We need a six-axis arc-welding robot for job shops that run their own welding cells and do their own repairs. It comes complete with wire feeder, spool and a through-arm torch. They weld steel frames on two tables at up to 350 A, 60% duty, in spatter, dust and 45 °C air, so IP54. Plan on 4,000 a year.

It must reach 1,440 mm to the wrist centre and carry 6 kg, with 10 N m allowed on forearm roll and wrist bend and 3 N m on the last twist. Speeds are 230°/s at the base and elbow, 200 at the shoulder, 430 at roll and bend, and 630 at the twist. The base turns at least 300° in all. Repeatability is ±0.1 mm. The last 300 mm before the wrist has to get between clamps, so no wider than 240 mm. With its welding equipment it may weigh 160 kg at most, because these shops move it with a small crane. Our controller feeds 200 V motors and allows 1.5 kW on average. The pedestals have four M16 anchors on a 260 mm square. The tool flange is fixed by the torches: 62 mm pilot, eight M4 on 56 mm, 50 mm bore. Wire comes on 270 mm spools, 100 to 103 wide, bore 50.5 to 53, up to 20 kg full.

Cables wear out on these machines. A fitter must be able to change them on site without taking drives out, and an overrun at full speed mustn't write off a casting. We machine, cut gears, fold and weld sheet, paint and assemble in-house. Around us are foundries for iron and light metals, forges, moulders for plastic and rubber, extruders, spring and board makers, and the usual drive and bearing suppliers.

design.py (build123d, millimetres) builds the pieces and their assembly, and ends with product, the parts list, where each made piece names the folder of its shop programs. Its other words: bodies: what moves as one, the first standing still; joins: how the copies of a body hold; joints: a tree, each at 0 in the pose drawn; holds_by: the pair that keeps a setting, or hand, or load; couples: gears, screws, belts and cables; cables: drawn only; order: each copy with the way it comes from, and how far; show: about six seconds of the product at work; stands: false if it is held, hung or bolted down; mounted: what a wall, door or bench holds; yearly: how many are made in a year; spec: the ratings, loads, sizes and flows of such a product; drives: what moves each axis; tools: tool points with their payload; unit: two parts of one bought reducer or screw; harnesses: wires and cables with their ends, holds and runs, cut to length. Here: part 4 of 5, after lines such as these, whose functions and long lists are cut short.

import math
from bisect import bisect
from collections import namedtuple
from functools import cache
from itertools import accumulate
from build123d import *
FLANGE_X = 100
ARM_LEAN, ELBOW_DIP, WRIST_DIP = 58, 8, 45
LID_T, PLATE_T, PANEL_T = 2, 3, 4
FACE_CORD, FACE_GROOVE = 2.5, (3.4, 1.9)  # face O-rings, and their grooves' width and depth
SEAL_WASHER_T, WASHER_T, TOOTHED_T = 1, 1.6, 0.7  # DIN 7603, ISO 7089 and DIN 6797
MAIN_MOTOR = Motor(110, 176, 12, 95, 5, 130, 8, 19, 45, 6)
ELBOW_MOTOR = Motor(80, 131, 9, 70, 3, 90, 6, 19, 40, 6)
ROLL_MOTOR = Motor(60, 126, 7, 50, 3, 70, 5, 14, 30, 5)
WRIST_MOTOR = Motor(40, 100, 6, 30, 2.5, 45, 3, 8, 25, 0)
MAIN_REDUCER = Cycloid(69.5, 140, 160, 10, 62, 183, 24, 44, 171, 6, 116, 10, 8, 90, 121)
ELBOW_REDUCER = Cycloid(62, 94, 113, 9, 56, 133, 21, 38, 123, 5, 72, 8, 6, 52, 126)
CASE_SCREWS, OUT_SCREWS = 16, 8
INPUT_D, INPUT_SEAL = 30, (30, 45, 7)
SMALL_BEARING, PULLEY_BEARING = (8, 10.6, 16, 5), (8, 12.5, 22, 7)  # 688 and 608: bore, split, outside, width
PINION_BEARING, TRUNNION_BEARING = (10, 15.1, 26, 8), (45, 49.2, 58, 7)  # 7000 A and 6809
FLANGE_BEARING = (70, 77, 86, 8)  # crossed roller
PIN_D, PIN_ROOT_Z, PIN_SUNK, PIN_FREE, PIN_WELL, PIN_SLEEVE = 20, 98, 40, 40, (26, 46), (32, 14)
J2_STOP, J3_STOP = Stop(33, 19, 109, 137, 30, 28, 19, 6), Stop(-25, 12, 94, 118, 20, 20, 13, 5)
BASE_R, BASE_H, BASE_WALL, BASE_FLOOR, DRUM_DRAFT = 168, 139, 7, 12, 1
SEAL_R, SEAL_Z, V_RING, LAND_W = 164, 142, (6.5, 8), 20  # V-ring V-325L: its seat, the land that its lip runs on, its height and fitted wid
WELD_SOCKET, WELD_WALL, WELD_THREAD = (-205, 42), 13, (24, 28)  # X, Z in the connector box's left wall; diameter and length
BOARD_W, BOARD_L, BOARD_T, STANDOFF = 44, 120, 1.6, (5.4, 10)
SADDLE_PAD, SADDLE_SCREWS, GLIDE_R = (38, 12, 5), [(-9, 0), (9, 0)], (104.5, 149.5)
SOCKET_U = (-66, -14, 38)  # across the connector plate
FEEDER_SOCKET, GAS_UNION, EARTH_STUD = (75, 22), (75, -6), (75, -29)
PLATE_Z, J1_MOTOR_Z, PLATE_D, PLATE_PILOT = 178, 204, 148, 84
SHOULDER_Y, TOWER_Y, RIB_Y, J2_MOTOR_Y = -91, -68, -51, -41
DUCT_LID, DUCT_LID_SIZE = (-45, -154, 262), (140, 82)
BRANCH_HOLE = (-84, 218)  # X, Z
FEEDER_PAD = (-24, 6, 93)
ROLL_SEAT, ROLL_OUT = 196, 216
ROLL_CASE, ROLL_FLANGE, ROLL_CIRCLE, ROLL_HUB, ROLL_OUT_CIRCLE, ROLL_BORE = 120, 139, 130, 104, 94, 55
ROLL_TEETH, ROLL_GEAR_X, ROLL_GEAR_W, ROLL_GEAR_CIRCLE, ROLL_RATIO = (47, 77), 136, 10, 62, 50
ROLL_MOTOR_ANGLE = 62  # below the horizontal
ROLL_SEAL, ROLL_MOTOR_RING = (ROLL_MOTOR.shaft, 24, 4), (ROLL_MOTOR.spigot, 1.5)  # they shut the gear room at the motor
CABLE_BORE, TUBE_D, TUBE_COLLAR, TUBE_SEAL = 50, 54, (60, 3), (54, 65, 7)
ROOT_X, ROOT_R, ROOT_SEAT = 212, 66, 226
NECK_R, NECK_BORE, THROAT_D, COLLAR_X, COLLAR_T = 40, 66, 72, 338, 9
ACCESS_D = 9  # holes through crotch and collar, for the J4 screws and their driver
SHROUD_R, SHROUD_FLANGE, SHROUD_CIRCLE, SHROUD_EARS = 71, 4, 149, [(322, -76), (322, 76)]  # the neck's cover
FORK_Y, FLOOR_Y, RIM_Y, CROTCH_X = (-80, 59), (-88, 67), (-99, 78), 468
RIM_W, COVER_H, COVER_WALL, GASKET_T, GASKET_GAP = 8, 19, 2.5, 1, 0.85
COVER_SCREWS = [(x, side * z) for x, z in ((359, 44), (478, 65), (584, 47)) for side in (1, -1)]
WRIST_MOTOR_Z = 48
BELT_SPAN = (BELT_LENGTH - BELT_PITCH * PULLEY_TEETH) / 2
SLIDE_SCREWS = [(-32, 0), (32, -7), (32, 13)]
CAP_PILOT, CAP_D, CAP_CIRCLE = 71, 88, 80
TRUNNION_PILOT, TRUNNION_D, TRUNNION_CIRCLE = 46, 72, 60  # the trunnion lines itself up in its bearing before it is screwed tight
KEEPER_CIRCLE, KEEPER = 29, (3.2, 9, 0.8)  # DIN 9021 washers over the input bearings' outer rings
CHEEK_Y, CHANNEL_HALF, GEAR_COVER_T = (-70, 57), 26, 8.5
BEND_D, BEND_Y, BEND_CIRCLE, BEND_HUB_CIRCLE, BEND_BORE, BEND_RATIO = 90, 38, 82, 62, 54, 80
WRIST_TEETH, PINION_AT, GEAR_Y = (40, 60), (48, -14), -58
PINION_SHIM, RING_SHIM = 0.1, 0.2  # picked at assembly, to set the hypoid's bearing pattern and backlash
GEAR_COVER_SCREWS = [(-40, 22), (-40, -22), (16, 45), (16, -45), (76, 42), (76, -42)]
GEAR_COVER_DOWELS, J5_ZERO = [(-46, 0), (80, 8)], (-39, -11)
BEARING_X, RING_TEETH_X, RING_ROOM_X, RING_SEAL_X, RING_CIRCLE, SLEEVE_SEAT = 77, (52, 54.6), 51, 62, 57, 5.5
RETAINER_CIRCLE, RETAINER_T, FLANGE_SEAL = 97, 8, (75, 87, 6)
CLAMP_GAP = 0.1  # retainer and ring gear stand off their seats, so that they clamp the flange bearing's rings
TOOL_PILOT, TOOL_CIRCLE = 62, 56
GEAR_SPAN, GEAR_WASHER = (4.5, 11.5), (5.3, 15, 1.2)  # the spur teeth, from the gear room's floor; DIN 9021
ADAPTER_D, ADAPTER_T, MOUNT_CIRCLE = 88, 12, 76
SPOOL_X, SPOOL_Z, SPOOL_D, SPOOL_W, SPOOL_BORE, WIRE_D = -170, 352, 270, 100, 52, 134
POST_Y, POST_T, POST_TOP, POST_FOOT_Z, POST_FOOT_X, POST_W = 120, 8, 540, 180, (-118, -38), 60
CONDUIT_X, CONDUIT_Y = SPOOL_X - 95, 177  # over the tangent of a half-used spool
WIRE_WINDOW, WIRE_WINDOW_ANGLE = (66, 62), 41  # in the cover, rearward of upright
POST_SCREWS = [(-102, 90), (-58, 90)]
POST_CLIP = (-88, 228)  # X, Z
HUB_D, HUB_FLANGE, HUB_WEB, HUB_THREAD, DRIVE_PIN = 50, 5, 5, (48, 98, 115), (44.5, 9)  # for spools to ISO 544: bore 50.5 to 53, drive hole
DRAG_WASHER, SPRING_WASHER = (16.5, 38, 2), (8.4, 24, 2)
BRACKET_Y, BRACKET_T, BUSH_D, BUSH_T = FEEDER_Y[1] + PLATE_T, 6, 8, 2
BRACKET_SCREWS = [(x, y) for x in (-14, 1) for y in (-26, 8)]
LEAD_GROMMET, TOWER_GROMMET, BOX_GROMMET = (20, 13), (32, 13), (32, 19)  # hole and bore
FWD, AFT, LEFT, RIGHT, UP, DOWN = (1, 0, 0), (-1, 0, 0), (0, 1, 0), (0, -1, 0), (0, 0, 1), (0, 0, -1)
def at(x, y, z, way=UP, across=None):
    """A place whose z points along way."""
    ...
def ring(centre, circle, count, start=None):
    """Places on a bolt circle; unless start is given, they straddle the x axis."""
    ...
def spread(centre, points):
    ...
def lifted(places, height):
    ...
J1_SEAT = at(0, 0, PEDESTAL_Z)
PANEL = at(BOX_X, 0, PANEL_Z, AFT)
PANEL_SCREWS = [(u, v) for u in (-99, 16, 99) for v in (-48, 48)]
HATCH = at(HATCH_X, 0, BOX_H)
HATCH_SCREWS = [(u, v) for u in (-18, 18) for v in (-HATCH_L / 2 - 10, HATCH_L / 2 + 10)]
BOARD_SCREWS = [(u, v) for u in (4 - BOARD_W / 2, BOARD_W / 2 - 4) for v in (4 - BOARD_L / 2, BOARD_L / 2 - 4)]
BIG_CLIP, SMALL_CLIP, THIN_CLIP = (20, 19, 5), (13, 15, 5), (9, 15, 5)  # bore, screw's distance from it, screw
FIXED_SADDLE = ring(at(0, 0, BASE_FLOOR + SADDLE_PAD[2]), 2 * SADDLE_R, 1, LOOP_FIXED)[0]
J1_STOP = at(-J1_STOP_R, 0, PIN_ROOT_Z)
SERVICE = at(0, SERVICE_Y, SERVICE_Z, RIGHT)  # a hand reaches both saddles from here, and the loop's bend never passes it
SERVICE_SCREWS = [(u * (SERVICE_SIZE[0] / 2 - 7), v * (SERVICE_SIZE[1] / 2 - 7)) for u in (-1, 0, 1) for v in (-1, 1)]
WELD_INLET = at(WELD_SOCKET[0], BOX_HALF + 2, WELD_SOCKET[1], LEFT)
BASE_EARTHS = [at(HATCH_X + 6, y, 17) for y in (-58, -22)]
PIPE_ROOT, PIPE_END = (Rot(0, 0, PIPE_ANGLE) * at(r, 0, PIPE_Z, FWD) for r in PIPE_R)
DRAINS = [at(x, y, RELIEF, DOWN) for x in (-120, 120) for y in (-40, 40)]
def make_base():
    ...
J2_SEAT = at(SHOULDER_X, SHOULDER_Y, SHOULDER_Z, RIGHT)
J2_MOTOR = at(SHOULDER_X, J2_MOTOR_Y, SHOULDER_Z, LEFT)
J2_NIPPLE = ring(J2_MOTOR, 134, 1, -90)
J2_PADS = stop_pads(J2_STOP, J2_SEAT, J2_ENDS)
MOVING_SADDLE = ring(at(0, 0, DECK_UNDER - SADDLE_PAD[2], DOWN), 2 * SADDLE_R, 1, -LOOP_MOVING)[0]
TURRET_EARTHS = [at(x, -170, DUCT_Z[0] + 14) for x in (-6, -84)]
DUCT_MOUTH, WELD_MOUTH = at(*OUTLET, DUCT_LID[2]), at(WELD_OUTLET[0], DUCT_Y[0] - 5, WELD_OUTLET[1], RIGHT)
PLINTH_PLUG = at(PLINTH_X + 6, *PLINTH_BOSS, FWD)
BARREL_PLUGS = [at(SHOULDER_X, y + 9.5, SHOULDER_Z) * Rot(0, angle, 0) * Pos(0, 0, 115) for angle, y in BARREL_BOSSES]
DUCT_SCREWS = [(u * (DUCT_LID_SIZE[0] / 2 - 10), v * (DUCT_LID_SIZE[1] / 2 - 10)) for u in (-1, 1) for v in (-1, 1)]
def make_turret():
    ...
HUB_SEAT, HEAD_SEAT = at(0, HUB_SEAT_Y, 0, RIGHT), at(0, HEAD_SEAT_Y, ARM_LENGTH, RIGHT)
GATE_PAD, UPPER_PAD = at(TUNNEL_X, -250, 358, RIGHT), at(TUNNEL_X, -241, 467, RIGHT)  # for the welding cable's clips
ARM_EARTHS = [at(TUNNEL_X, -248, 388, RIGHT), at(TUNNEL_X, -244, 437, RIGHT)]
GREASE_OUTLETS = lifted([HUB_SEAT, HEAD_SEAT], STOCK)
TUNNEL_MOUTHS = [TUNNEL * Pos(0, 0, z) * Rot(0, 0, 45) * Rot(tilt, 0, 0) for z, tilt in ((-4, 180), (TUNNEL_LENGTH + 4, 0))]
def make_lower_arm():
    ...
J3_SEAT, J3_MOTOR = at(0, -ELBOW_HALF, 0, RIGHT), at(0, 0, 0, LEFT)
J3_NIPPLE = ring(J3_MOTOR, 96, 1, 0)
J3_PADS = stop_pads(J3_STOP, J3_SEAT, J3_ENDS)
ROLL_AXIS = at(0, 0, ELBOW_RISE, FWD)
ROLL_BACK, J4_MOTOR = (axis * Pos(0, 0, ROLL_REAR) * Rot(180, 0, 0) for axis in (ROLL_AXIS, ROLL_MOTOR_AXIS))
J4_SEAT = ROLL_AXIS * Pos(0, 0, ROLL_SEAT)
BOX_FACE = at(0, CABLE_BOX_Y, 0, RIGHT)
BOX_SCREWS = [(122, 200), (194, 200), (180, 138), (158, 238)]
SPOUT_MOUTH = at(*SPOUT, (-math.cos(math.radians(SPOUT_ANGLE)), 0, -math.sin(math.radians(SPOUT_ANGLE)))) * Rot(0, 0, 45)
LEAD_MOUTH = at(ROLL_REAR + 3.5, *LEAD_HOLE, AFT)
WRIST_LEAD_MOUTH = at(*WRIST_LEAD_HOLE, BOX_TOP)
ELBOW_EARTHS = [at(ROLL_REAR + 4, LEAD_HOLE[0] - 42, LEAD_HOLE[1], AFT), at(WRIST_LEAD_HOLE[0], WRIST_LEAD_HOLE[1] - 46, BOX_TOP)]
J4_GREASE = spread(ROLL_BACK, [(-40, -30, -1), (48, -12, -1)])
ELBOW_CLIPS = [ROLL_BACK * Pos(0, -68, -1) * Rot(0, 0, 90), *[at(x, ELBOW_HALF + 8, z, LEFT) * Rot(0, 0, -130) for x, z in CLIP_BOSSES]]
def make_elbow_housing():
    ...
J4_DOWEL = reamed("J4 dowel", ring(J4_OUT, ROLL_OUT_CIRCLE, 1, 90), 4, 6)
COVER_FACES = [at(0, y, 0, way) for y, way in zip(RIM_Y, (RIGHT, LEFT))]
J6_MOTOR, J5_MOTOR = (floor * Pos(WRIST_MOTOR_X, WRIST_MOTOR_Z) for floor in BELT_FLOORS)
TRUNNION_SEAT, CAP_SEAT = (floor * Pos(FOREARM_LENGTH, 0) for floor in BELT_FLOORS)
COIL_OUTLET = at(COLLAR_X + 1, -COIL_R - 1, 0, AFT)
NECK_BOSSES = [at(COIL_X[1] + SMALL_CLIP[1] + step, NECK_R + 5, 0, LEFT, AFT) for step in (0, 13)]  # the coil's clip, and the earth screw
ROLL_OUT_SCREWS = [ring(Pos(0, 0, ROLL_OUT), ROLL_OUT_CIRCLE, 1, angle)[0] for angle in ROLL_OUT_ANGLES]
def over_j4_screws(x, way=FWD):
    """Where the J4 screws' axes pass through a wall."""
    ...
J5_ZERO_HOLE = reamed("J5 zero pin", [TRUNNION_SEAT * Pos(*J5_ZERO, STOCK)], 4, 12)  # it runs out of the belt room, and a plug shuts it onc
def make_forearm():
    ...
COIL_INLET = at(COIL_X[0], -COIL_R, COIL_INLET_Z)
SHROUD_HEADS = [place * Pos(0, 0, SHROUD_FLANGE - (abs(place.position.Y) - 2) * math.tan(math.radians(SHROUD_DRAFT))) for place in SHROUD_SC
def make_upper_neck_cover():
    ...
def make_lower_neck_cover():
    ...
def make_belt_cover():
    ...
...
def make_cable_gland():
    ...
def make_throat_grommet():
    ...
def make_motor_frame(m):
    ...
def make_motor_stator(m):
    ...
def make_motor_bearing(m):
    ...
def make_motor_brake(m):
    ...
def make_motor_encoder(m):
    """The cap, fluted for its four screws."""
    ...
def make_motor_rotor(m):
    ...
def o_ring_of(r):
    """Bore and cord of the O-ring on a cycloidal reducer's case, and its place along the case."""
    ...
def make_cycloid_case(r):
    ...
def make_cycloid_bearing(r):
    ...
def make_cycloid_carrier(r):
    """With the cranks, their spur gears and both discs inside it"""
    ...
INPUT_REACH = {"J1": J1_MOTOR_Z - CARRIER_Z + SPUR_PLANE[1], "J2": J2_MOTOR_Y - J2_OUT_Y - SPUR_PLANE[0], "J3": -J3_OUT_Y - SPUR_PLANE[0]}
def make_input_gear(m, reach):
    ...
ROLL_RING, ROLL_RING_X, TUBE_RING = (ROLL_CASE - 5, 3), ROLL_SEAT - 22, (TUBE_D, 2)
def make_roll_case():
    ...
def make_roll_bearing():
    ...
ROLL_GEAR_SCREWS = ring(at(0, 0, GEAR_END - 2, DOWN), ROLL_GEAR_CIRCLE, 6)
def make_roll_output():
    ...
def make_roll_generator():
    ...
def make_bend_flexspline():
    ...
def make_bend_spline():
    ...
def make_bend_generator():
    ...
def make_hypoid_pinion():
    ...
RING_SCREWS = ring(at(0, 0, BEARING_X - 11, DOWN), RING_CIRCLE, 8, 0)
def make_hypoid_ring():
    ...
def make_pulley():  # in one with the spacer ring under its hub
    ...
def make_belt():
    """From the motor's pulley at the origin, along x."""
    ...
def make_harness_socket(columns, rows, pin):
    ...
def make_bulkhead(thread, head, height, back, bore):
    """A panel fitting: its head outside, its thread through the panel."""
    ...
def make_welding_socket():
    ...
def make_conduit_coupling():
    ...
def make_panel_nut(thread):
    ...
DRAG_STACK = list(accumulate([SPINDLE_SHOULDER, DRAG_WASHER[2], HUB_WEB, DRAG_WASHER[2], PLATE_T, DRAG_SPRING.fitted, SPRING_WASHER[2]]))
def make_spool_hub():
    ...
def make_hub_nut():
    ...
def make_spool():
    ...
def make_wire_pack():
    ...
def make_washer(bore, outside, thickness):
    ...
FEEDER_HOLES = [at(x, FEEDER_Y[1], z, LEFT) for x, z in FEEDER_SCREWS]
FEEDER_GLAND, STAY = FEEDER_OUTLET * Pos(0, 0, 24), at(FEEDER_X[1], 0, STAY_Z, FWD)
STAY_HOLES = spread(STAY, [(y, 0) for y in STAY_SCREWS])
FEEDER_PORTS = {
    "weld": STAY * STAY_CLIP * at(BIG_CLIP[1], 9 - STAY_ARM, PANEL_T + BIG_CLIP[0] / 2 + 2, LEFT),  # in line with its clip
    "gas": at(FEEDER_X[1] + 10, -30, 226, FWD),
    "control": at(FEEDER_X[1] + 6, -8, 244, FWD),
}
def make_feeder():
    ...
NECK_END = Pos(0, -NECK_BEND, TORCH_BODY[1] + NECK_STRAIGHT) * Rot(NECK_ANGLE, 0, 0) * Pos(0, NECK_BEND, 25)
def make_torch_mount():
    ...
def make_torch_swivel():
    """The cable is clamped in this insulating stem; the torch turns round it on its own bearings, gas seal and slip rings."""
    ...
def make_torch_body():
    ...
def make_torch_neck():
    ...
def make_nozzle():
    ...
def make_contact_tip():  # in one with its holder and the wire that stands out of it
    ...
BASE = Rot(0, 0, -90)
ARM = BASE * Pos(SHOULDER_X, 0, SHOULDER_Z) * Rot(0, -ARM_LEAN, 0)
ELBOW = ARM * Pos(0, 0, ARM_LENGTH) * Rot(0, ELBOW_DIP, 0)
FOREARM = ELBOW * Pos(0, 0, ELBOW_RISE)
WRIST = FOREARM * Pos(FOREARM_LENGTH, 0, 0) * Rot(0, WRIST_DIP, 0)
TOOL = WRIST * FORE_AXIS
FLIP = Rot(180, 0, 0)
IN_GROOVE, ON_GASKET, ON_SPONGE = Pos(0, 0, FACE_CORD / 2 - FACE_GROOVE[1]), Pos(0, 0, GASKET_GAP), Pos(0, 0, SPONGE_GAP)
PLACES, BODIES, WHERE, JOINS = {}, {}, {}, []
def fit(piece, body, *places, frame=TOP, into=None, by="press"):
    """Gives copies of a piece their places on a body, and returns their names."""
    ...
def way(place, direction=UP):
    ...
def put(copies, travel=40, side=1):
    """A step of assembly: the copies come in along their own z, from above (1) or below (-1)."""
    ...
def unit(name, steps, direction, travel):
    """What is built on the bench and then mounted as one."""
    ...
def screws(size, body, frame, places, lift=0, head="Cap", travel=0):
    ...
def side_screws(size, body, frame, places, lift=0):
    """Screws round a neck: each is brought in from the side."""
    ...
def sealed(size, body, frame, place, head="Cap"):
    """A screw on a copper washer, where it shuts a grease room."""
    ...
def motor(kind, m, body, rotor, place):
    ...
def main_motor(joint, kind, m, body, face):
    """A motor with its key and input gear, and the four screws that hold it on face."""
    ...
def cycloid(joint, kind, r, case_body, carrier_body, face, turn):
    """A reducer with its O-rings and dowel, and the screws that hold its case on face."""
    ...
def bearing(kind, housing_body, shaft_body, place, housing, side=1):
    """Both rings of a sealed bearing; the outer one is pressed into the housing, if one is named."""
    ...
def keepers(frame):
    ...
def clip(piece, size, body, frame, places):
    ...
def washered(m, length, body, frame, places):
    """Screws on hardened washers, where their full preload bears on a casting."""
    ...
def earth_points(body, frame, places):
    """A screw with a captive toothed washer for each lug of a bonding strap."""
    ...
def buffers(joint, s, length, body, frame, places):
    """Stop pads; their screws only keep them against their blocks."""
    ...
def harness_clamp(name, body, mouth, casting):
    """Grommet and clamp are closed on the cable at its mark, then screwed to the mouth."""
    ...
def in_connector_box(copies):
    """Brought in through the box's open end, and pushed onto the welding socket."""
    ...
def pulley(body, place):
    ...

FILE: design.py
def input_cartridge(joint, housing, seat_place, shaft_place):
    """An input shaft with its pulley, located by the one bearing in its cap or trunnion."""
    body = joint + " input"
    return [
        put(fit(housing, "forearm", seat_place)),
        bearing("Bearing 608", "forearm", body, seat_place * Pos(0, 0, BEARING_FLOOR), housing + "-1"),
        *keepers(seat_place),
        put(fit(body + " shaft", body, shaft_place), 45, -1),
        *pulley(body, shaft_place),
        put(fit("End screw", body, shaft_place * Pos(0, 0, PULLEY_END)), 12),
    ]


def wrist_motor(joint, face):
    """A wrist motor on its slide, its belt, and the screws that keep the belt tight."""
    place, rotor = FOREARM * face, joint + " rotor"
    steps = [motor("Wrist", WRIST_MOTOR, "forearm", rotor, place), put(fit("Motor slide", "forearm", place), 30), screws("3x8", "forearm", place, ring(TOP, WRIST_MOTOR.circle, 2, 45), LID_T), *pulley(rotor, place)]
    belt = fit("Belt", "forearm", place * Rot(0, 0, -math.degrees(math.asin(WRIST_MOTOR_Z / BELT_SPAN))))
    return [*unit(joint + " motor", steps, way(place), 125), {"put": belt, "in_place": "threaded"}, screws("4x10", "forearm", place, spread(TOP, SLIDE_SCREWS), LID_T)]


def bulkhead(piece, thread, body, place, wall):
    return [put(fit(piece, body, place), 30), put(fit(f"Panel nut M{thread}", body, place * Pos(0, 0, -wall) * FLIP), 25)]


J1_MOTOR, PLATE = BASE * at(0, 0, J1_MOTOR_Z, UP, AFT), BASE * PANEL * ON_GASKET * Pos(0, 0, PANEL_T)
BOARD = BASE * HATCH * ON_SPONGE * at(0, 0, PLATE_T - STANDOFF[1], DOWN, AFT)  # under its lid: the cells come out with it
ROLL, ROLL_DRIVE = ELBOW * ROLL_AXIS, ELBOW * J4_MOTOR * FLIP
ROLL_GEAR = ROLL * Rot(0, 0, -ROLL_MOTOR_ANGLE)
GEAR_LINE = math.degrees(math.atan2(*PINION_AT[::-1]))
INPUT_GEAR, PINION = WRIST * GEAR_SEATS[0] * Rot(0, 0, GEAR_LINE), WRIST * GEAR_SEATS[1] * Rot(0, 0, GEAR_LINE + 180 / WRIST_TEETH[1])
J6_SHAFT = INPUT_GEAR * Pos(0, 0, GEAR_Y - FLOOR_Y[0])
CAP, TRUNNION = FOREARM * CAP_SEAT, FOREARM * TRUNNION_SEAT
BEND = CAP * Pos(0, 0, BEND_Y - FLOOR_Y[1])
SPINDLE = BASE * SPOOL_AXIS * Pos(0, 0, WASHER_T)
CONDUIT_START = BASE * at(CONDUIT_X, CONDUIT_Y, POST_TOP)
WELD_TERMINAL = BASE * WELD_INLET * Pos(0, 0, -WELD_THREAD[1]) * FLIP

# All screws go in with thread locker, and the wrist's flat joints with liquid gasket; neither is drawn
ORDER = [
    # base and turret
    put(fit("Base", "base", BASE)),
    put(fit("Drain filter", "base", *DRAINS, frame=BASE, into="Base-1"), 15),
    *cycloid("J1", "Main", MAIN_REDUCER, "base", "turret", BASE * J1_SEAT, 0),
    put(fit("Glide ring", "base", BASE * Pos(0, 0, BASE_FLOOR), into="Base-1", by="rests"), 160),
    put(fit("Loop saddle", "base", BASE * FIXED_SADDLE), 160),
    screws("4x10", "base", BASE, spread(FIXED_SADDLE, SADDLE_SCREWS), LID_T, "Button"),
    put(fit("Stop pin", "base", BASE * J1_STOP, into="Base-1", by="glue"), 90),  # with retaining compound
    put(fit("Stop sleeve", "base", BASE * J1_STOP * Pos(0, 0, PIN_FREE), into="Stop pin-1"), 20),
    put(fit("J1 seal", "base", BASE * Pos(0, 0, SEAL_Z), into="Base-1"), 40),
    *earth_points("base", BASE, BASE_EARTHS),
    put(fit("Grease pipe", "base", BASE * PIPE_ROOT), 90),
    put(fit("Grease nipple", "base", BASE * PIPE_END), 10),
    put(fit("Connector plate gasket", "base", BASE * PANEL), 10),
    put(fit("Welding socket", "base", BASE * WELD_INLET), 35),
    in_connector_box(fit("Panel nut M24", "base", BASE * WELD_INLET * Pos(0, 0, -WELD_WALL) * FLIP)),
    *unit("turret", [
        put(fit("Turret", "turret", BASE)),
        put(fit("Loop saddle", "turret", BASE * MOVING_SADDLE), 30),
        screws("4x10", "turret", BASE, spread(MOVING_SADDLE, SADDLE_SCREWS), LID_T, "Button"),
        *earth_points("turret", BASE, TURRET_EARTHS),
        screws("6x8", "turret", BASE, [PLINTH_PLUG], head="Button"),
        *[screws("6x8", "turret", BASE, [plug], head="Button") for plug in BARREL_PLUGS],
    ], UP, 60),
    {"group": "J1 plate", "steps": [put(fit("J1 motor plate", "turret", J1_MOTOR * Rot(0, 0, 90))), put(fit("Main face O-ring", "turret", BASE * at(0, 0, PLATE_Z, DOWN) * IN_GROOVE), 10)]},
    {"put": ["@J1 plate"], "path": [[0, 0, 12], [60, 250, 0]]},
    screws("10x55", "turret", J1_MOTOR, ring(TOP, MAIN_REDUCER.out_circle, OUT_SCREWS), -11, travel=420),  # class 10.9, at 39 kN: 370 MPa under each head, on steel
    put(fit("Input seal", "turret", J1_MOTOR * Pos(0, 0, -6), into="J1 motor plate-1"), 20),
    *sealed("6x8", "turret", J1_MOTOR * Rot(0, 0, 90), J1_PLUG, "Button"),
    *main_motor("J1", "Main", MAIN_MOTOR, "turret", J1_MOTOR),
    # shoulder
    *cycloid("J2", "Main", MAIN_REDUCER, "turret", "lower arm", BASE * J2_SEAT, -ARM_LEAN),
    *buffers("J2", J2_STOP, 25, "turret", BASE, J2_PADS),
    put(fit("Input seal", "turret", BASE * J2_MOTOR * Pos(0, 0, -6), into="Turret-1"), 20),
    put(fit("Grease nipple", "turret", *J2_NIPPLE, frame=BASE), 10),
    *main_motor("J2", "Main", MAIN_MOTOR, "turret", BASE * J2_MOTOR * Rot(0, 0, 180)),
    {"put": fit("Lower arm", "lower arm", ARM), "from": way(ARM, RIGHT), "travel": 60},
    washered(10, 40, "lower arm", ARM, ring(HUB_SEAT, MAIN_REDUCER.out_circle, OUT_SCREWS)),
    *earth_points("lower arm", ARM, ARM_EARTHS),
    *[step for outlet in GREASE_OUTLETS for step in sealed("8x10", "lower arm", ARM, outlet, "Button")],
    # elbow
    *unit("elbow", [
        put(fit("Elbow housing", "elbow", ELBOW)),
        *cycloid("J3", "Elbow", ELBOW_REDUCER, "elbow", "lower arm", ELBOW * J3_SEAT, -ELBOW_DIP),
        *buffers("J3", J3_STOP, 16, "elbow", ELBOW, J3_PADS),
        put(fit("Input seal", "elbow", ELBOW * J3_MOTOR * Pos(0, 0, -4), into="Elbow housing-1"), 20),
        put(fit("Grease nipple", "elbow", *J3_NIPPLE, frame=ELBOW), 10),
        *main_motor("J3", "Elbow", ELBOW_MOTOR, "elbow", ELBOW * J3_MOTOR * Rot(0, 0, 180)),
        *unit("J4 reducer", [
            put(fit("J4 reducer case", "elbow", ROLL) + fit("J4 reducer bearing", "elbow", ROLL) + fit("J4 reducer output", "forearm", ROLL) + fit("J4 wave generator", "J4 input", ROLL_GEAR)),
            put(fit("J4 case O-ring", "elbow", ROLL * Pos(0, 0, ROLL_RING_X)), 45, -1),
            put(fit("J4 gear", "J4 input", ROLL_GEAR), 15, -1),
            screws("3x16", "J4 input", ROLL_GEAR, ROLL_GEAR_SCREWS, ROLL_GEAR_W - 2),
        ], way(ROLL), 90),
        screws("4x20", "elbow", ELBOW, ring(J4_SEAT, ROLL_CIRCLE, 12), 10),
        put(fit("Tube seal", "elbow", ELBOW * ROLL_BACK, into="Elbow housing-1"), 15),
        *unit("J4 motor", [
            motor("Roll", ROLL_MOTOR, "elbow", "J4 rotor", ROLL_DRIVE),
            put(fit("J4 motor O-ring", "elbow", ROLL_DRIVE * Pos(0, 0, 0.4 * ROLL_MOTOR_RING[1])), 35),
            {"put": fit("Key 5x16", "J4 rotor", ROLL_DRIVE), "from": way(ROLL_DRIVE, FWD), "travel": 10},
            put(fit("J4 pinion", "J4 rotor", ROLL_DRIVE), 30),
            put(fit("Set screw M4x5", "J4 rotor", ROLL_DRIVE * PINION_SET_SCREW * Pos(0, 0, -1)), 10),
        ], way(ELBOW, AFT), 45),
        screws("5x16", "elbow", ELBOW, ring(J4_MOTOR, ROLL_MOTOR.circle, 4), ROLL_MOTOR.flange),
        put(fit("Grease nipple", "elbow", ELBOW * J4_GREASE[1]), 10),
        *sealed("6x8", "elbow", ELBOW, J4_GREASE[0], "Button"),
        *clip("Lead clip", "5x10", "elbow", ELBOW, ELBOW_CLIPS[:1]),
        *clip("Thin lead clip", "5x10", "elbow", ELBOW, ELBOW_CLIPS[1:]),
        *earth_points("elbow", ELBOW, ELBOW_EARTHS),
    ], way(ELBOW, LEFT), 50),
    washered(8, 35, "lower arm", ARM, ring(HEAD_SEAT, ELBOW_REDUCER.out_circle, OUT_SCREWS)),
    # forearm
    put(fit("Tube O-ring", "forearm", ROLL * Pos(0, 0, ROLL_OUT - 1.4)), 10),
    put(fit("Guide tube", "forearm", ROLL), 115),
    *unit("forearm", [  # the dowel is pressed in on the bench, with an anvil behind the root flange
        put(fit("Forearm", "forearm", FOREARM)),
        put(fit("Dowel 4x10", "forearm", *lifted(J4_DOWEL.places, -J4_DOWEL.depth), frame=FOREARM, into="Forearm-1"), 14),
    ], way(ROLL), 20),
    screws("5x20", "forearm", ROLL, ROLL_OUT_SCREWS, ROOT_SEAT - ROLL_OUT, travel=500),
    put(fit("Blanking plug", "forearm", *over_j4_screws(COLLAR_X, AFT), frame=FOREARM, into="Forearm-1"), 10),
    put(fit("Blanking plug", "forearm", *over_j4_screws(CROTCH_X), frame=FOREARM, into="Forearm-1"), 10),
    {"put": fit("Cable liner", "forearm", FOREARM, into="Throat grommet-1"), "from": way(ROLL), "travel": 260},
    put(fit("Throat grommet", "forearm", ROLL * Pos(0, 0, CROTCH_X), into="Forearm-1"), 15),
    # wrist
    *unit("wrist", [
        put(fit("Wrist housing", "wrist", WRIST)),
        put(fit("Seal sleeve", "wrist", TOOL, into="Wrist housing-1"), 50),
        bearing("Bearing 688", "wrist", "J6 input", INPUT_GEAR * Pos(0, 0, -SMALL_BEARING[3]), "Wrist housing-1"),
        bearing("Bearing 688", "wrist", "J5 input", BEND * Pos(0, 0, -SMALL_BEARING[3]), "Wrist housing-1"),
        *unit("hypoid pinion", [
            put(fit("Hypoid pinion", "J6 pinion", PINION)),
            put(fit("Pinion shim", "J6 pinion", PINION * Pos(0, 0, -PINION_SEAT_DEPTH - PINION_SHIM)), 30),
            *[bearing("Pinion bearing", "wrist", "J6 pinion", PINION * Pos(0, 0, z - PINION_SEAT_DEPTH), None) | {"travel": 30} for z in (0, PINION_BEARING[3])],
        ], way(PINION), 45),
        put(fit("Bearing clamp", "wrist", WRIST * GEAR_SEATS[1] * Pos(0, 0, CLAMP_GAP)), 20),
        screws("3x8", "wrist", WRIST, CLAMP_SCREWS, CLAMP_GAP + LID_T, "Button"),
        put(fit("Wrist gear", "J6 pinion", PINION), 20),
        put(fit("Gear washer", "J6 pinion", PINION * Pos(0, 0, GEAR_SPAN[1])), 10),
        screws("5x10", "J6 pinion", PINION, [TOP], GEAR_SPAN[1] + GEAR_WASHER[2]),
        put(fit("Dowel 4x10", "wrist", *lifted(spread(GEAR_FACE, GEAR_COVER_DOWELS), -5), frame=WRIST, into="Wrist housing-1"), 10),
        *unit("gear cover", [
            put(fit("Gear cover", "wrist", WRIST * GEAR_FACE)),
            bearing("Trunnion bearing", "wrist", "forearm", WRIST * GEAR_FACE, "Gear cover-1", -1),
        ], way(PINION), 15),
        screws("4x12", "wrist", WRIST, spread(GEAR_FACE, GEAR_COVER_SCREWS), GEAR_COVER_T - 4.2),
        *unit("flange", [
            put(fit("Tool flange", "flange", TOOL)),
            bearing("Flange bearing", "wrist", "flange", TOOL * Pos(0, 0, BEARING_X), None, -1),
            put(fit("Ring gear shim", "flange", TOOL * Pos(0, 0, BEARING_X - RING_SHIM)), 10, -1),
            put(fit("Hypoid ring gear", "flange", TOOL), 10, -1),
            screws("3x16", "flange", TOOL, RING_SCREWS),
            put(fit("Tube seal", "flange", TOOL * Pos(0, 0, RING_SEAL_X), into="Hypoid ring gear-1"), 15, -1),
            put(fit("Dowel 3x10", "flange", TOOL * Pos(TOOL_CIRCLE / 2, 0, FLANGE_X - 5), into="Tool flange-1"), 10),
        ], way(TOOL), 55),
        put(fit("Bearing retainer", "wrist", WRIST * NOSE), 25),
        screws("3x12", "wrist", WRIST, ring(NOSE, RETAINER_CIRCLE, 8), RETAINER_T - 3),
        put(fit("Flange seal", "wrist", WRIST * NOSE * Pos(0, 0, RETAINER_T), into="Bearing retainer-1"), 20),
        *[step for hole in WRIST_GREASE for step in sealed("6x8", "wrist", WRIST, hole, "Button")],
        put(fit("J5 flexspline", "wrist", WRIST * BEND_SEAT) + fit("J5 circular spline", "forearm", BEND), 25),
        screws("3x20", "wrist", WRIST, ring(BEND_SEAT, BEND_CIRCLE, 12), 13.5),
    ], way(ROLL), 130),
    *unit("J5 input", [
        *input_cartridge("J5", "J5 reducer cap", CAP, CAP),
        put(fit("J5 wave generator", "J5 input", BEND), 25, -1),
        screws("3x8", "J5 input", CAP, ring(at(0, 0, GENERATOR_WEB[0], DOWN), GENERATOR_CIRCLE, 4)),
    ], way(CAP), 50),
    screws("4x12", "forearm", CAP, ring(TOP, CAP_CIRCLE, 8), 4),
    screws("3x20", "forearm", CAP, ring(TOP, BEND_HUB_CIRCLE, 12), 4),
    *unit("J6 input", input_cartridge("J6", "Trunnion", TRUNNION, J6_SHAFT), way(TRUNNION), 50),
    screws("4x12", "forearm", TRUNNION, ring(TOP, TRUNNION_CIRCLE, 4), 4),
    # torch, feeder and spool
    put(fit("Torch insulator", "flange", TOOL), 15),
    screws("4x12", "flange", TOOL, ring(TOP, TOOL_CIRCLE, 8), ADAPTER_END - 6.5),
    put([copy for piece, place in (("Torch mount", TOP), ("Torch body", TOP), ("Torch neck", TOP), ("Gas nozzle", NECK_END), ("Contact tip", NECK_END)) for copy in fit(piece, "flange", TOOL * place)] + fit("Torch swivel", "wrist", TOOL), 30),
    screws("5x20", "flange", TOOL, ring(TOP, MOUNT_CIRCLE, 4), ADAPTER_END + 8),
    {"put": fit("Feeder bracket", "elbow", ELBOW), "from": way(ELBOW, AFT), "travel": 60},
    screws("6x14", "elbow", ELBOW, spread(at(*FEEDER_PAD), BRACKET_SCREWS), BRACKET_T),
    put(fit("Feeder insulator", "elbow", ELBOW * at(0, BRACKET_Y, 0, RIGHT)), 15),
    *unit("feeder", [
        put(fit("Wire feeder", "elbow", ELBOW)),
        put(fit("Cable stay", "elbow", ELBOW * STAY)) | {"from": way(ELBOW, DOWN)},
        screws("5x12", "elbow", ELBOW, STAY_HOLES, PANEL_T, travel=60),
        put(fit("Cable gland", "elbow", ELBOW * FEEDER_GLAND), 20),
    ], way(ELBOW, AFT), 200),
    put(fit("Insulating bush", "elbow", *lifted(FEEDER_HOLES, PLATE_T + BRACKET_T), frame=ELBOW), 10),
    put(fit("Washer M6", "elbow", *lifted(FEEDER_HOLES, PLATE_T + BRACKET_T + BUSH_T), frame=ELBOW), 10),
    screws("6x20", "elbow", ELBOW, FEEDER_HOLES, PLATE_T + BRACKET_T + BUSH_T + WASHER_T),
    *unit("spool holder", [
        put(fit("Spool post", "turret", BASE)),
        *bulkhead("Conduit coupling", 12, "turret", CONDUIT_START, POST_T),
        put(fit("Spool cover", "turret", BASE * SPOOL_AXIS * Rot(0, 0, -WIRE_WINDOW_ANGLE)), 120),
        put(fit("Washer M8", "turret", *SPINDLE_SCREWS, frame=BASE), 120),
        put(fit("Spool spindle", "turret", SPINDLE), 120),
        screws("8x25", "turret", BASE, [place * FLIP for place in SPINDLE_SCREWS], POST_T),
        *clip("Lead clip", "5x8", "turret", BASE, [at(POST_CLIP[0], POST_Y - POST_T, POST_CLIP[1], RIGHT, UP)]),
    ], way(SPINDLE), 60),
    screws("10x25", "turret", BASE, spread(at(0, 0, POST_FOOT_Z), POST_SCREWS), POST_T),
    put(fit("Drag stud", "turret", SPINDLE * Pos(0, 0, DRAG_STACK[6] + 12)), 25),
    put(fit("Drag washer", "turret", SPINDLE * Pos(0, 0, DRAG_STACK[0])), 55),
    put(fit("Spool hub", "spool", SPINDLE), 120),
    *[put(fit(piece, "turret", SPINDLE * Pos(0, 0, z)), 50) for piece, z in zip(("Drag washer", "Spool washer", "Drag spring", "Large washer M8", "Drag nut"), DRAG_STACK[2:])],
    put(fit("Spool", "spool", SPINDLE) + fit("Welding wire", "spool", SPINDLE), 120),
    put(fit("Hub nut", "spool", SPINDLE * Pos(0, 0, HUB_FLANGE + SPOOL_W)), 15),  # a change of spool leaves the drag as it is set
    *clip("Welding cable clip", "5x8", "lower arm", ARM, [GATE_PAD, UPPER_PAD * Rot(0, 0, 20)]),  # the upper one leads the cable rearward, clear of the harness's loop
    *clip("Welding cable clip", "5x8", "elbow", ELBOW, [STAY * STAY_CLIP * Pos(0, 0, PANEL_T)]),
    # The arm harness is drawn in from the connector box with its plugs on, and tied to the saddles through the service opening.
    # Whatever closes round it afterwards is split, so it is renewed the same way, with every drive in place.
    in_connector_box(fit("Terminal boot", "base", WELD_TERMINAL, into="Welding socket-1")),
    put(fit("Terminal boot", "elbow", ELBOW * FEEDER_PORTS["weld"], into="Wire feeder-1"), 10),
    *harness_clamp("duct", "turret", BASE * DUCT_MOUTH, "Turret-1"),
    *harness_clamp("tunnel in", "lower arm", ARM * TUNNEL_MOUTHS[0], "Lower arm-1"),
    *harness_clamp("tunnel out", "lower arm", ARM * TUNNEL_MOUTHS[1], "Lower arm-1"),
    *harness_clamp("spout", "elbow", ELBOW * SPOUT_MOUTH, "Elbow housing-1"),
    *harness_clamp("welding", "turret", BASE * WELD_MOUTH, "Turret-1"),
    put(fit("Tower grommet", "turret", BASE * at(BRANCH_HOLE[0], TOWER_Y, BRANCH_HOLE[1], LEFT), into="Turret-1"), 15),
    put(fit("Box grommet", "elbow", ELBOW * LEAD_MOUTH, into="Elbow housing-1"), 15),
    *unit("connector plate", [
        put(fit("Connector plate", "base", BASE * PANEL * ON_GASKET)),
        *[put(fit(piece, "base", PLATE * Pos(u, 0)), 25) for piece, u in zip(("Signal socket", "Main power socket", "Harness socket"), SOCKET_U)],
        screws("4x8", "base", PLATE, [Pos(u + du, dv) for u in SOCKET_U for du, dv in SOCKET_SCREWS], 4),
        *bulkhead("Gas union", 12, "base", PLATE * Pos(*GAS_UNION), PANEL_T),
        *bulkhead("Feeder socket", 20, "base", PLATE * Pos(*FEEDER_SOCKET), PANEL_T),
        screws("6x16", "base", PLATE, [Pos(*EARTH_STUD) * FLIP], PANEL_T),
        put(fit("Earth washer M6", "base", PLATE * Pos(*EARTH_STUD)), 20),
        put(fit("Earth nut", "base", PLATE * Pos(*EARTH_STUD, TOOTHED_T)), 20),
    ], way(PLATE), 40),
    screws("5x12", "base", PLATE, spread(TOP, PANEL_SCREWS)),
    put(fit("Service cover gasket", "base", BASE * SERVICE), 15),
    put(fit("Service cover", "base", BASE * SERVICE * ON_GASKET), 15),

    screws("5x12", "base", BASE, spread(SERVICE * ON_GASKET, SERVICE_SCREWS), PLATE_T),
    put(fit("Duct lid gasket", "turret", BASE * at(*DUCT_LID)), 15),
    put(fit("Duct lid", "turret", BASE * at(*DUCT_LID) * ON_SPONGE), 15),
    screws("5x12", "turret", BASE, spread(at(*DUCT_LID) * ON_SPONGE, DUCT_SCREWS), LID_T, "Locking button"),
    # the wrist leads are coiled round the neck under the upper cover
    put(fit("Lead grommet", "elbow", ELBOW * WRIST_LEAD_MOUTH, into="Elbow housing-1"), 15),
    put(fit("Coil grommet", "forearm", FOREARM * COIL_OUTLET, into="Forearm-1"), 15),
    *clip("Lead clip", "5x8", "forearm", FOREARM, NECK_BOSSES[:1]),
    *earth_points("forearm", FOREARM, NECK_BOSSES[1:]),
    put(fit("Upper neck cover", "elbow", FOREARM), 80),
    *side_screws("3x10", "elbow", ROLL, SHROUD_HEADS[:4]),
    put(fit("Lead grommet", "elbow", FOREARM * COIL_INLET, into="Upper neck cover-1"), 15),
    put(fit("Lower neck cover", "elbow", FOREARM * FLIP), 80),
    *side_screws("3x10", "elbow", ROLL, SHROUD_HEADS[4:]),
    screws("4x16", "elbow", FOREARM * FLIP, spread(TOP, SHROUD_EARS), 8),
    # wrist motors, once their wires are tied; then the covers
    *wrist_motor("J5", J5_MOTOR),
    *wrist_motor("J6", J6_MOTOR),
    put(fit("Cable box gasket", "elbow", ELBOW * BOX_FACE), 15),
    put(fit("Cable box lid", "elbow", ELBOW * BOX_FACE * ON_GASKET), 15),
    screws("4x10", "elbow", ELBOW, spread(BOX_FACE * ON_GASKET, BOX_SCREWS), PLATE_T, "Button"),
    put(fit("Battery lid gasket", "base", BASE * HATCH), 10),
    *unit("battery lid", [
        put(fit("Battery lid", "base", BASE * HATCH * ON_SPONGE)),
        put(fit("Standoff", "base", *spread(BOARD, BOARD_SCREWS), into="Battery lid-1"), 15, -1),  # pressing clinches their heads into the sheet; drawn plain
        put(fit("Battery board", "base", BOARD), 15),
        screws("3x6", "base", BOARD, spread(TOP, BOARD_SCREWS), BOARD_T),
    ], UP, 45),
    screws("4x10", "base", BASE, spread(HATCH * ON_SPONGE, HATCH_SCREWS), PLATE_T, "Locking cap"),
    put(fit("Zero hole plug", "forearm", *J5_ZERO_HOLE.places, frame=FOREARM, into="Forearm-1"), 10),
    *[step for face in COVER_FACES for step in (
        put(fit("Belt cover gasket", "forearm", FOREARM * face), 20),
        put(fit("Belt cover", "forearm", FOREARM * face * Pos(0, 0, GASKET_GAP)), 20),
        screws("4x12", "forearm", FOREARM, spread(face, COVER_SCREWS), 4 + GASKET_GAP),
    )],
]


def copies(name, piece):
    return [place * piece for place in PLACES[name]]


if __name__ == "__main__":
    assembly = Compound(children=[
        *copies("Base", make_base()),  # Base
        *copies("Main reducer case", make_cycloid_case(MAIN_REDUCER)),  # Main reducer case
        *copies("Main reducer carrier", make_cycloid_carrier(MAIN_REDUCER)),  # Main reducer carrier
        *copies("Main reducer bearing", make_cycloid_bearing(MAIN_REDUCER)),  # Main reducer bearing
        *copies("Main reducer O-ring", make_o_ring(*o_ring_of(MAIN_REDUCER)[:2])),  # Main reducer O-ring
        *copies("Main face O-ring", make_o_ring(MAIN_REDUCER.face_ring, FACE_CORD)),  # Main face O-ring
        *copies("Dowel 8x18", make_dowel(8, 18)),  # Dowel 8x18
        *copies("Glide ring", make_glide_ring()),  # Glide ring
        *copies("Loop saddle", make_loop_saddle()),  # Loop saddle
        *copies("Drain filter", make_drain_filter()),  # Drain filter
        *copies("Stop pin", make_stop_pin()),  # Stop pin
        *copies("Stop sleeve", make_stop_sleeve()),  # Stop sleeve
        *copies("J1 seal", make_v_ring()),  # J1 seal
        *copies("Earth screw", make_earth_screw()),  # Earth screw
        *copies("Grease pipe", make_grease_pipe()),  # Grease pipe
        *copies("Grease nipple", make_grease_nipple()),  # Grease nipple
        *copies("Connector plate gasket", make_connector_plate_gasket()),  # Connector plate gasket
        *copies("Connector plate", make_connector_plate()),  # Connector plate
        *copies("Signal socket", make_harness_socket(5, 11, 1.6)),  # Signal socket
        *copies("Harness socket", make_harness_socket(4, 6, 1.6)),  # Harness socket
        *copies("Main power socket", make_harness_socket(2, 5, 2.5)),  # Main power socket
        *copies("Service cover gasket", make_service_cover_gasket()),  # Service cover gasket
        *copies("Service cover", make_service_cover()),  # Service cover
        *copies("Cable stay", make_cable_stay()),  # Cable stay
        *copies("Terminal boot", make_terminal_boot()),  # Terminal boot
        *copies("Welding cable clip", make_clip(*BIG_CLIP)),  # Welding cable clip
        *copies("Welding socket", make_welding_socket()),  # Welding socket
        *copies("Panel nut M24", make_panel_nut(24)),  # Panel nut M24
        *copies("Gas union", make_bulkhead(12, 16, 14, 16, 4)),  # Gas union
        *copies("Panel nut M12", make_panel_nut(12)),  # Panel nut M12
        *copies("Feeder socket", make_bulkhead(20, 24, 18, 12, 13)),  # Feeder socket
        *copies("Panel nut M20", make_panel_nut(20)),  # Panel nut M20
        *copies("Earth washer M6", make_toothed_washer(6)),  # Earth washer M6
        *copies("Earth nut", make_nut()),  # Earth nut
        *copies("Turret", make_turret()),  # Turret
        *copies("J1 motor plate", make_j1_motor_plate()),  # J1 motor plate
        *copies("Input seal", make_lip_seal(*INPUT_SEAL)),  # Input seal
        *copies("Sealing washer M6", make_washer(6.2, 10, SEAL_WASHER_T)),  # Sealing washer M6
        *copies("Main motor frame", make_motor_frame(MAIN_MOTOR)),  # Main motor frame
        *copies("Main motor stator", make_motor_stator(MAIN_MOTOR)),  # Main motor stator
        *copies("Main motor brake", make_motor_brake(MAIN_MOTOR)),  # Main motor brake
        *copies("Main motor encoder", make_motor_encoder(MAIN_MOTOR)),  # Main motor encoder
        *copies("Main motor bearing", make_motor_bearing(MAIN_MOTOR)),  # Main motor bearing
        *copies("Main motor rotor", make_motor_rotor(MAIN_MOTOR)),  # Main motor rotor
        *copies("Key 6x25", key_solid(MAIN_MOTOR)),  # Key 6x25
        *copies("J1 input gear", make_input_gear(MAIN_MOTOR, INPUT_REACH["J1"])),  # J1 input gear
        *copies("J2 input gear", make_input_gear(MAIN_MOTOR, INPUT_REACH["J2"])),  # J2 input gear
        *copies("Washer screw M10x40", make_washer_screw(10, 40)),  # Washer screw M10x40
        *copies("Washer screw M8x35", make_washer_screw(8, 35)),  # Washer screw M8x35
        *copies("J2 stop pad", make_stop_pad(J2_STOP)),  # J2 stop pad
        *copies("Lower arm", make_lower_arm()),  # Lower arm
        *copies("Sealing washer M8", make_washer(8.2, 14, SEAL_WASHER_T)),  # Sealing washer M8
        *copies("Elbow housing", make_elbow_housing()),  # Elbow housing
        *copies("Elbow reducer case", make_cycloid_case(ELBOW_REDUCER)),  # Elbow reducer case
        *copies("Elbow reducer carrier", make_cycloid_carrier(ELBOW_REDUCER)),  # Elbow reducer carrier
        *copies("Elbow reducer bearing", make_cycloid_bearing(ELBOW_REDUCER)),  # Elbow reducer bearing
        *copies("Elbow reducer O-ring", make_o_ring(*o_ring_of(ELBOW_REDUCER)[:2])),  # Elbow reducer O-ring
        *copies("Elbow face O-ring", make_o_ring(ELBOW_REDUCER.face_ring, FACE_CORD)),  # Elbow face O-ring
        *copies("Dowel 6x18", make_dowel(6, 18)),  # Dowel 6x18
        *copies("J3 stop pad", make_stop_pad(J3_STOP)),  # J3 stop pad
        *copies("Elbow motor frame", make_motor_frame(ELBOW_MOTOR)),  # Elbow motor frame
        *copies("Elbow motor stator", make_motor_stator(ELBOW_MOTOR)),  # Elbow motor stator
        *copies("Elbow motor brake", make_motor_brake(ELBOW_MOTOR)),  # Elbow motor brake
        *copies("Elbow motor encoder", make_motor_encoder(ELBOW_MOTOR)),  # Elbow motor encoder
        *copies("Elbow motor bearing", make_motor_bearing(ELBOW_MOTOR)),  # Elbow motor bearing
        *copies("Elbow motor rotor", make_motor_rotor(ELBOW_MOTOR)),  # Elbow motor rotor
        *copies("J3 input gear", make_input_gear(ELBOW_MOTOR, INPUT_REACH["J3"])),  # J3 input gear
        *copies("J4 reducer case", make_roll_case()),  # J4 reducer case
        *copies("J4 reducer bearing", make_roll_bearing()),  # J4 reducer bearing
        *copies("J4 reducer output", make_roll_output()),  # J4 reducer output
        *copies("J4 wave generator", make_roll_generator()),  # J4 wave generator
        *copies("J4 case O-ring", make_o_ring(*ROLL_RING)),  # J4 case O-ring
        *copies("J4 gear", make_j4_gear()),  # J4 gear
        *copies("Tube seal", make_lip_seal(*TUBE_SEAL)),  # Tube seal
        *copies("Roll motor frame", make_motor_frame(ROLL_MOTOR)),  # Roll motor frame
        *copies("Roll motor stator", make_motor_stator(ROLL_MOTOR)),  # Roll motor stator
        *copies("Roll motor brake", make_motor_brake(ROLL_MOTOR)),  # Roll motor brake
        *copies("Roll motor encoder", make_motor_encoder(ROLL_MOTOR)),  # Roll motor encoder
        *copies("Roll motor bearing", make_motor_bearing(ROLL_MOTOR)),  # Roll motor bearing
        *copies("Roll motor rotor", make_motor_rotor(ROLL_MOTOR)),  # Roll motor rotor
        *copies("Roll motor seal", make_lip_seal(*ROLL_SEAL)),  # Roll motor seal
        *copies("J4 motor O-ring", make_o_ring(*ROLL_MOTOR_RING)),  # J4 motor O-ring
        *copies("Key 5x16", key_solid(ROLL_MOTOR)),  # Key 5x16
        *copies("J4 pinion", make_j4_pinion()),  # J4 pinion
        *copies("Lead clip", make_clip(*SMALL_CLIP)),  # Lead clip
        *copies("Thin lead clip", make_clip(*THIN_CLIP)),  # Thin lead clip
        *copies("Tube O-ring", make_o_ring(*TUBE_RING)),  # Tube O-ring
        *copies("Guide tube", make_guide_tube()),  # Guide tube
        *copies("Dowel 4x10", make_dowel(4, 10)),  # Dowel 4x10
        *copies("Forearm", make_forearm()),  # Forearm
        *copies("Blanking plug", make_blanking_plug(ACCESS_D)),  # Blanking plug
        *copies("Zero hole plug", make_blanking_plug(J5_ZERO_HOLE.size)),  # Zero hole plug
        *copies("Upper neck cover", make_upper_neck_cover()),  # Upper neck cover
        *copies("Lower neck cover", make_lower_neck_cover()),  # Lower neck cover
        *copies("Cable liner", make_cable_liner()),  # Cable liner
        *copies("Throat grommet", make_throat_grommet()),  # Throat grommet
        *copies("Wrist housing", make_wrist_housing()),  # Wrist housing
        *copies("Bearing 688 outer ring", make_outer_ring(*SMALL_BEARING)),  # Bearing 688 outer ring
        *copies("Bearing 688 inner ring", make_inner_ring(*SMALL_BEARING)),  # Bearing 688 inner ring
        *copies("Hypoid pinion", make_hypoid_pinion()),  # Hypoid pinion
        *copies("Pinion shim", make_washer(PINION_BEARING[0] + 0.1, 14, PINION_SHIM)),  # Pinion shim
        *copies("Pinion bearing outer ring", make_outer_ring(*PINION_BEARING)),  # Pinion bearing outer ring
        *copies("Pinion bearing inner ring", make_inner_ring(*PINION_BEARING)),  # Pinion bearing inner ring
        *copies("Bearing clamp", make_bearing_clamp()),  # Bearing clamp
        *copies("Gear washer", make_washer(*GEAR_WASHER)),  # Gear washer
        *copies("Bearing 608 outer ring", make_outer_ring(*PULLEY_BEARING)),  # Bearing 608 outer ring
        *copies("Bearing 608 inner ring", make_inner_ring(*PULLEY_BEARING)),  # Bearing 608 inner ring
        *copies("Wrist gear", make_wrist_gear()),  # Wrist gear
        *copies("End screw", make_end_screw()),  # End screw
        *copies("Gear cover", make_gear_cover()),  # Gear cover
        *copies("Trunnion bearing outer ring", make_outer_ring(*TRUNNION_BEARING)),  # Trunnion bearing outer ring
        *copies("Trunnion bearing inner ring", make_inner_ring(*TRUNNION_BEARING)),  # Trunnion bearing inner ring
        *copies("Tool flange", make_tool_flange()),  # Tool flange
        *copies("Flange bearing outer ring", make_outer_ring(*FLANGE_BEARING)),  # Flange bearing outer ring
        *copies("Flange bearing inner ring", make_inner_ring(*FLANGE_BEARING)),  # Flange bearing inner ring
        *copies("Hypoid ring gear", make_hypoid_ring()),  # Hypoid ring gear
        *copies("Ring gear shim", make_washer(FLANGE_BEARING[0] + 0.1, 76, RING_SHIM)),  # Ring gear shim
        *copies("Seal sleeve", make_seal_sleeve()),  # Seal sleeve
        *copies("Dowel 3x10", make_dowel(3, 10)),  # Dowel 3x10
        *copies("Bearing retainer", make_bearing_retainer()),  # Bearing retainer
        *copies("Flange seal", make_lip_seal(*FLANGE_SEAL)),  # Flange seal
        *copies("J5 flexspline", make_bend_flexspline()),  # J5 flexspline
        *copies("J5 circular spline", make_bend_spline()),  # J5 circular spline
        *copies("J5 wave generator", make_bend_generator()),  # J5 wave generator
        *copies("J5 reducer cap", make_j5_reducer_cap()),  # J5 reducer cap
        *copies("Keeper washer", make_washer(*KEEPER)),  # Keeper washer
        *copies("J5 input shaft", make_j5_input_shaft()),  # J5 input shaft
        *copies("Pulley", make_pulley()),  # Pulley
        *copies("Trunnion", make_trunnion()),  # Trunnion
        *copies("J6 input shaft", make_j6_input_shaft()),  # J6 input shaft
        *copies("Wrist motor frame", make_motor_frame(WRIST_MOTOR)),  # Wrist motor frame
        *copies("Wrist motor stator", make_motor_stator(WRIST_MOTOR)),  # Wrist motor stator
        *copies("Wrist motor brake", make_motor_brake(WRIST_MOTOR)),  # Wrist motor brake
        *copies("Wrist motor encoder", make_motor_encoder(WRIST_MOTOR)),  # Wrist motor encoder
        *copies("Wrist motor bearing", make_motor_bearing(WRIST_MOTOR)),  # Wrist motor bearing
        *copies("Wrist motor rotor", make_motor_rotor(WRIST_MOTOR)),  # Wrist motor rotor
        *copies("Motor slide", make_motor_slide()),  # Motor slide
        *copies("Belt", make_belt()),  # Belt
        *copies("Torch insulator", make_torch_insulator()),  # Torch insulator
        *copies("Torch mount", make_torch_mount()),  # Torch mount
        *copies("Torch swivel", make_torch_swivel()),  # Torch swivel
        *copies("Torch body", make_torch_body()),  # Torch body
        *copies("Torch neck", make_torch_neck()),  # Torch neck
        *copies("Gas nozzle", make_nozzle()),  # Gas nozzle
        *copies("Contact tip", make_contact_tip()),  # Contact tip
        *copies("Feeder bracket", make_feeder_bracket()),  # Feeder bracket
        *copies("Feeder insulator", make_feeder_insulator()),  # Feeder insulator
        *copies("Wire feeder", make_feeder()),  # Wire feeder
        *copies("Cable gland", make_cable_gland()),  # Cable gland
        *copies("Insulating bush", make_insulating_bush()),  # Insulating bush
        *copies("Washer M6", make_washer(6.4, 12, WASHER_T)),  # Washer M6
        *copies("Spool post", make_spool_post()),  # Spool post
        *copies("Conduit coupling", make_conduit_coupling()),  # Conduit coupling
        *copies("Spool cover", make_spool_cover()),  # Spool cover
        *copies("Washer M8", make_washer(8.4, 16, WASHER_T)),  # Washer M8
        *copies("Spool spindle", make_spool_spindle()),  # Spool spindle
        *copies("Drag stud", make_stud(8, 45)),  # Drag stud
        *copies("Spool hub", make_spool_hub()),  # Spool hub
        *copies("Hub nut", make_hub_nut()),  # Hub nut
        *copies("Spool", make_spool()),  # Spool
        *copies("Welding wire", make_wire_pack()),  # Welding wire
        *copies("Drag washer", make_washer(*DRAG_WASHER)),  # Drag washer
        *copies("Spool washer", make_spool_washer()),  # Spool washer
        *copies("Drag spring", make_drag_spring()),  # Drag spring
        *copies("Large washer M8", make_washer(*SPRING_WASHER)),  # Large washer M8
        *copies("Drag nut", make_lock_nut()),  # Drag nut
        *copies("Harness grommet", make_harness_grommet()),  # Harness grommet
        *copies("Harness clamp", make_harness_clamp()),  # Harness clamp
        *copies("Coil grommet", make_grommet(*LEAD_GROMMET, 8, 0.5)),  # Coil grommet
        *copies("Lead grommet", make_grommet(*LEAD_GROMMET, 6)),  # Lead grommet
        *copies("Box grommet", make_grommet(*BOX_GROMMET, 6)),  # Box grommet
        *copies("Duct lid gasket", make_duct_lid_gasket()),  # Duct lid gasket
        *copies("Duct lid", make_duct_lid()),  # Duct lid
        *copies("Tower grommet", make_grommet(*TOWER_GROMMET, 6)),  # Tower grommet
        *copies("Cable box gasket", make_cable_box_gasket()),  # Cable box gasket
        *copies("Cable box lid", make_cable_box_lid()),  # Cable box lid
        *copies("Battery lid gasket", make_battery_lid_gasket()),  # Battery lid gasket
        *copies("Battery lid", make_battery_lid()),  # Battery lid
        *copies("Standoff", make_standoff()),  # Standoff
        *copies("Battery board", make_battery_board()),  # Battery board
        *copies("Belt cover gasket", make_belt_cover_gasket()),  # Belt cover gasket
        *copies("Belt cover", make_belt_cover()),  # Belt cover
        *copies("Locking button screw M5x12", make_button_screw(5, 12)),  # Locking button screw M5x12
        *copies("Locking cap screw M4x10", make_cap_screw(4, 10)),  # Locking cap screw M4x10
        *copies("Button screw M3x8", make_button_screw(3, 8)),  # Button screw M3x8
        *copies("Button screw M4x10", make_button_screw(4, 10)),  # Button screw M4x10
        *copies("Button screw M5x16", make_button_screw(5, 16)),  # Button screw M5x16
        *copies("Button screw M6x8", make_button_screw(6, 8)),  # Button screw M6x8
        *copies("Button screw M6x25", make_button_screw(6, 25)),  # Button screw M6x25
        *copies("Button screw M8x10", make_button_screw(8, 10)),  # Button screw M8x10
        *copies("Cap screw M3x6", make_cap_screw(3, 6)),  # Cap screw M3x6
        *copies("Cap screw M3x8", make_cap_screw(3, 8)),  # Cap screw M3x8
        *copies("Cap screw M3x10", make_cap_screw(3, 10)),  # Cap screw M3x10
        *copies("Cap screw M3x12", make_cap_screw(3, 12)),  # Cap screw M3x12
        *copies("Cap screw M3x16", make_cap_screw(3, 16)),  # Cap screw M3x16
        *copies("Cap screw M3x20", make_cap_screw(3, 20)),  # Cap screw M3x20
        *copies("Cap screw M4x8", make_cap_screw(4, 8)),  # Cap screw M4x8
        *copies("Cap screw M4x10", make_cap_screw(4, 10)),  # Cap screw M4x10
        *copies("Cap screw M4x12", make_cap_screw(4, 12)),  # Cap screw M4x12
        *copies("Cap screw M4x16", make_cap_screw(4, 16)),  # Cap screw M4x16
        *copies("Cap screw M4x20", make_cap_screw(4, 20)),  # Cap screw M4x20
        *copies("Cap screw M5x8", make_cap_screw(5, 8)),  # Cap screw M5x8
        *copies("Cap screw M5x10", make_cap_screw(5, 10)),  # Cap screw M5x10
        *copies("Cap screw M5x12", make_cap_screw(5, 12)),  # Cap screw M5x12
        *copies("Cap screw M5x16", make_cap_screw(5, 16)),  # Cap screw M5x16
        *copies("Cap screw M5x20", make_cap_screw(5, 20)),  # Cap screw M5x20
        *copies("Cap screw M5x30", make_cap_screw(5, 30)),  # Cap screw M5x30
        *copies("Cap screw M6x14", make_cap_screw(6, 14)),  # Cap screw M6x14
        *copies("Cap screw M6x16", make_cap_screw(6, 16)),  # Cap screw M6x16
        *copies("Cap screw M6x20", make_cap_screw(6, 20)),  # Cap screw M6x20
        *copies("Cap screw M6x35", make_cap_screw(6, 35)),  # Cap screw M6x35
        *copies("Cap screw M6x55", make_cap_screw(6, 55)),  # Cap screw M6x55
        *copies("Cap screw M6x60", make_cap_screw(6, 60)),  # Cap screw M6x60
        *copies("Cap screw M8x25", make_cap_screw(8, 25)),  # Cap screw M8x25
        *copies("Cap screw M10x25", make_cap_screw(10, 25)),  # Cap screw M10x25
        *copies("Cap screw M10x55", make_cap_screw(10, 55)),  # Cap screw M10x55
        *copies("Set screw M3x4", make_set_screw(3, 4)),  # Set screw M3x4
        *copies("Set screw M4x5", make_set_screw(4, 5)),  # Set screw M4x5
    ])


# ================================================================ what each piece is
BLUE, BLACK = "#2c3aa6 paint", "#17181a paint"
CAST_ALU, BAR_ALU, SHEET, SHAFT_STEEL, GEAR_STEEL = "aluminium A356", "aluminium 6061-T6", "mild steel S235", "steel C45", "alloy steel 42CrMo4"
MADE = {
    "Base": ("cast iron", BLUE),
    **dict.fromkeys(["Turret", "Lower arm", "Elbow housing", "Forearm", "Wrist housing"], (CAST_ALU, BLUE)),
    **dict.fromkeys(["Belt cover", "Upper neck cover", "Lower neck cover"], ("aluminium A380", BLUE)),
    "Harness clamp": ("aluminium A380", BLACK),
    **dict.fromkeys(["Belt cover gasket", "Connector plate gasket", "Service cover gasket", "Cable box gasket"], ("rubber NBR", "black rubber")),
    **dict.fromkeys(["Battery lid gasket", "Duct lid gasket"], ("foam", "black rubber")),  # soft closed-cell CR sponge, ASTM D1056 2C1
    **dict.fromkeys(["Cable liner", "Feeder insulator", "Glide ring"], ("acetal (POM)", "black plastic")),
    **dict.fromkeys(["Gear cover", "Bearing retainer"], (BAR_ALU, BLUE)),
    "J1 motor plate": (SHAFT_STEEL, BLUE),
    **dict.fromkeys(["Guide tube", "Seal sleeve", "J5 reducer cap", "Spool spindle"], (BAR_ALU, "aluminium")),
    **dict.fromkeys(["J5 input shaft", "Trunnion"], (SHAFT_STEEL, "steel")),
    "Tool flange": (SHAFT_STEEL, "blackened steel"),
    **dict.fromkeys(["J4 pinion", "J4 gear", "J6 input shaft", "Wrist gear"], (GEAR_STEEL, "steel")),  # cut from tempered bar
    "Stop pin": (GEAR_STEEL, "blackened steel"),
    "Drag spring": ("spring steel", "steel"),
    **dict.fromkeys(["Battery lid", "Service cover", "Duct lid", "Cable box lid"], (SHEET, BLUE)),
    **dict.fromkeys(["Connector plate", "Motor slide", "Loop saddle", "Bearing clamp", "Cable stay", "Spool washer"], (SHEET, "zinc steel")),
    **dict.fromkeys(["Spool post", "Feeder bracket"], (SHEET, BLACK)),
    "Torch insulator": ("phenolic laminate", "#4a2c1c plastic"),
    "Spool cover": ("PETG", "clear"),
    "Battery board": ("FR4", "green plastic"),
}
PIECES = {name: {"folder": name.lower().replace(" ", "_"), "material": material, "finish": finish} for name, (material, finish) in MADE.items()}


def buy(piece, name, grams, finish="steel", material="steel", tapped_holes=()):
    PIECES[piece] = {"bought": name, "grams": grams, "finish": finish, "material": material} | ({"threads": tapped_holes} if tapped_holes else {})


for piece in PLACES:
    kind, _, size = piece.rpartition(" ")
    if kind in (standards := {"Cap screw": "ISO4762", "Button screw": "ISO7380", "Set screw": "ISO4026", "Dowel": "ISO2338"}):
        PIECES[piece] = {"bought": f"{standards[kind]} {size}"}
PIECES["Earth nut"] = {"bought": "ISO4032 M6"}
PIECES["Drag stud"], PIECES["Drag nut"] = {"bought": "ROD M8x45"}, {"bought": "ISO7040 M8"}
buy("Earth screw", "button head earth screw M5 x 8 with captive toothed washer", 2.4, "zinc steel", tapped_holes=threads([TOP], 5, 8, True))
for piece, size in (("J4 case O-ring", ROLL_RING), ("Tube O-ring", TUBE_RING), ("J4 motor O-ring", ROLL_MOTOR_RING)):
    PIECES[piece] = {"bought": "ORING {}x{}".format(*size)}
for m, grams in ((6, 0.4), (8, 0.9)):
    PIECES[f"Washer M{m}"] = {"bought": f"ISO7089 M{m}"}
    buy(f"Sealing washer M{m}", f"copper sealing washer DIN 7603 A {m} x {2 * m - 2} x 1", grams, "copper", "copper")
for part, grams in (("outer", 60), ("inner", 40)):
    PIECES[f"Bearing 688 {part} ring"] = {"bought": "BEARING 688"}
    PIECES[f"Bearing 608 {part} ring"] = {"bought": "BEARING 608"}
    buy(f"Trunnion bearing {part} ring", "sealed ball bearing 6809-2RS C4, 45 x 58 x 7", 0.4 * grams)
    buy(f"Pinion bearing {part} ring", "angular contact ball bearing 7000 A, 10 x 26 x 8, matched back to back", 0.2 * grams)
    buy(f"Flange bearing {part} ring", "crossed roller bearing RA7008, 70 x 86 x 8", grams)
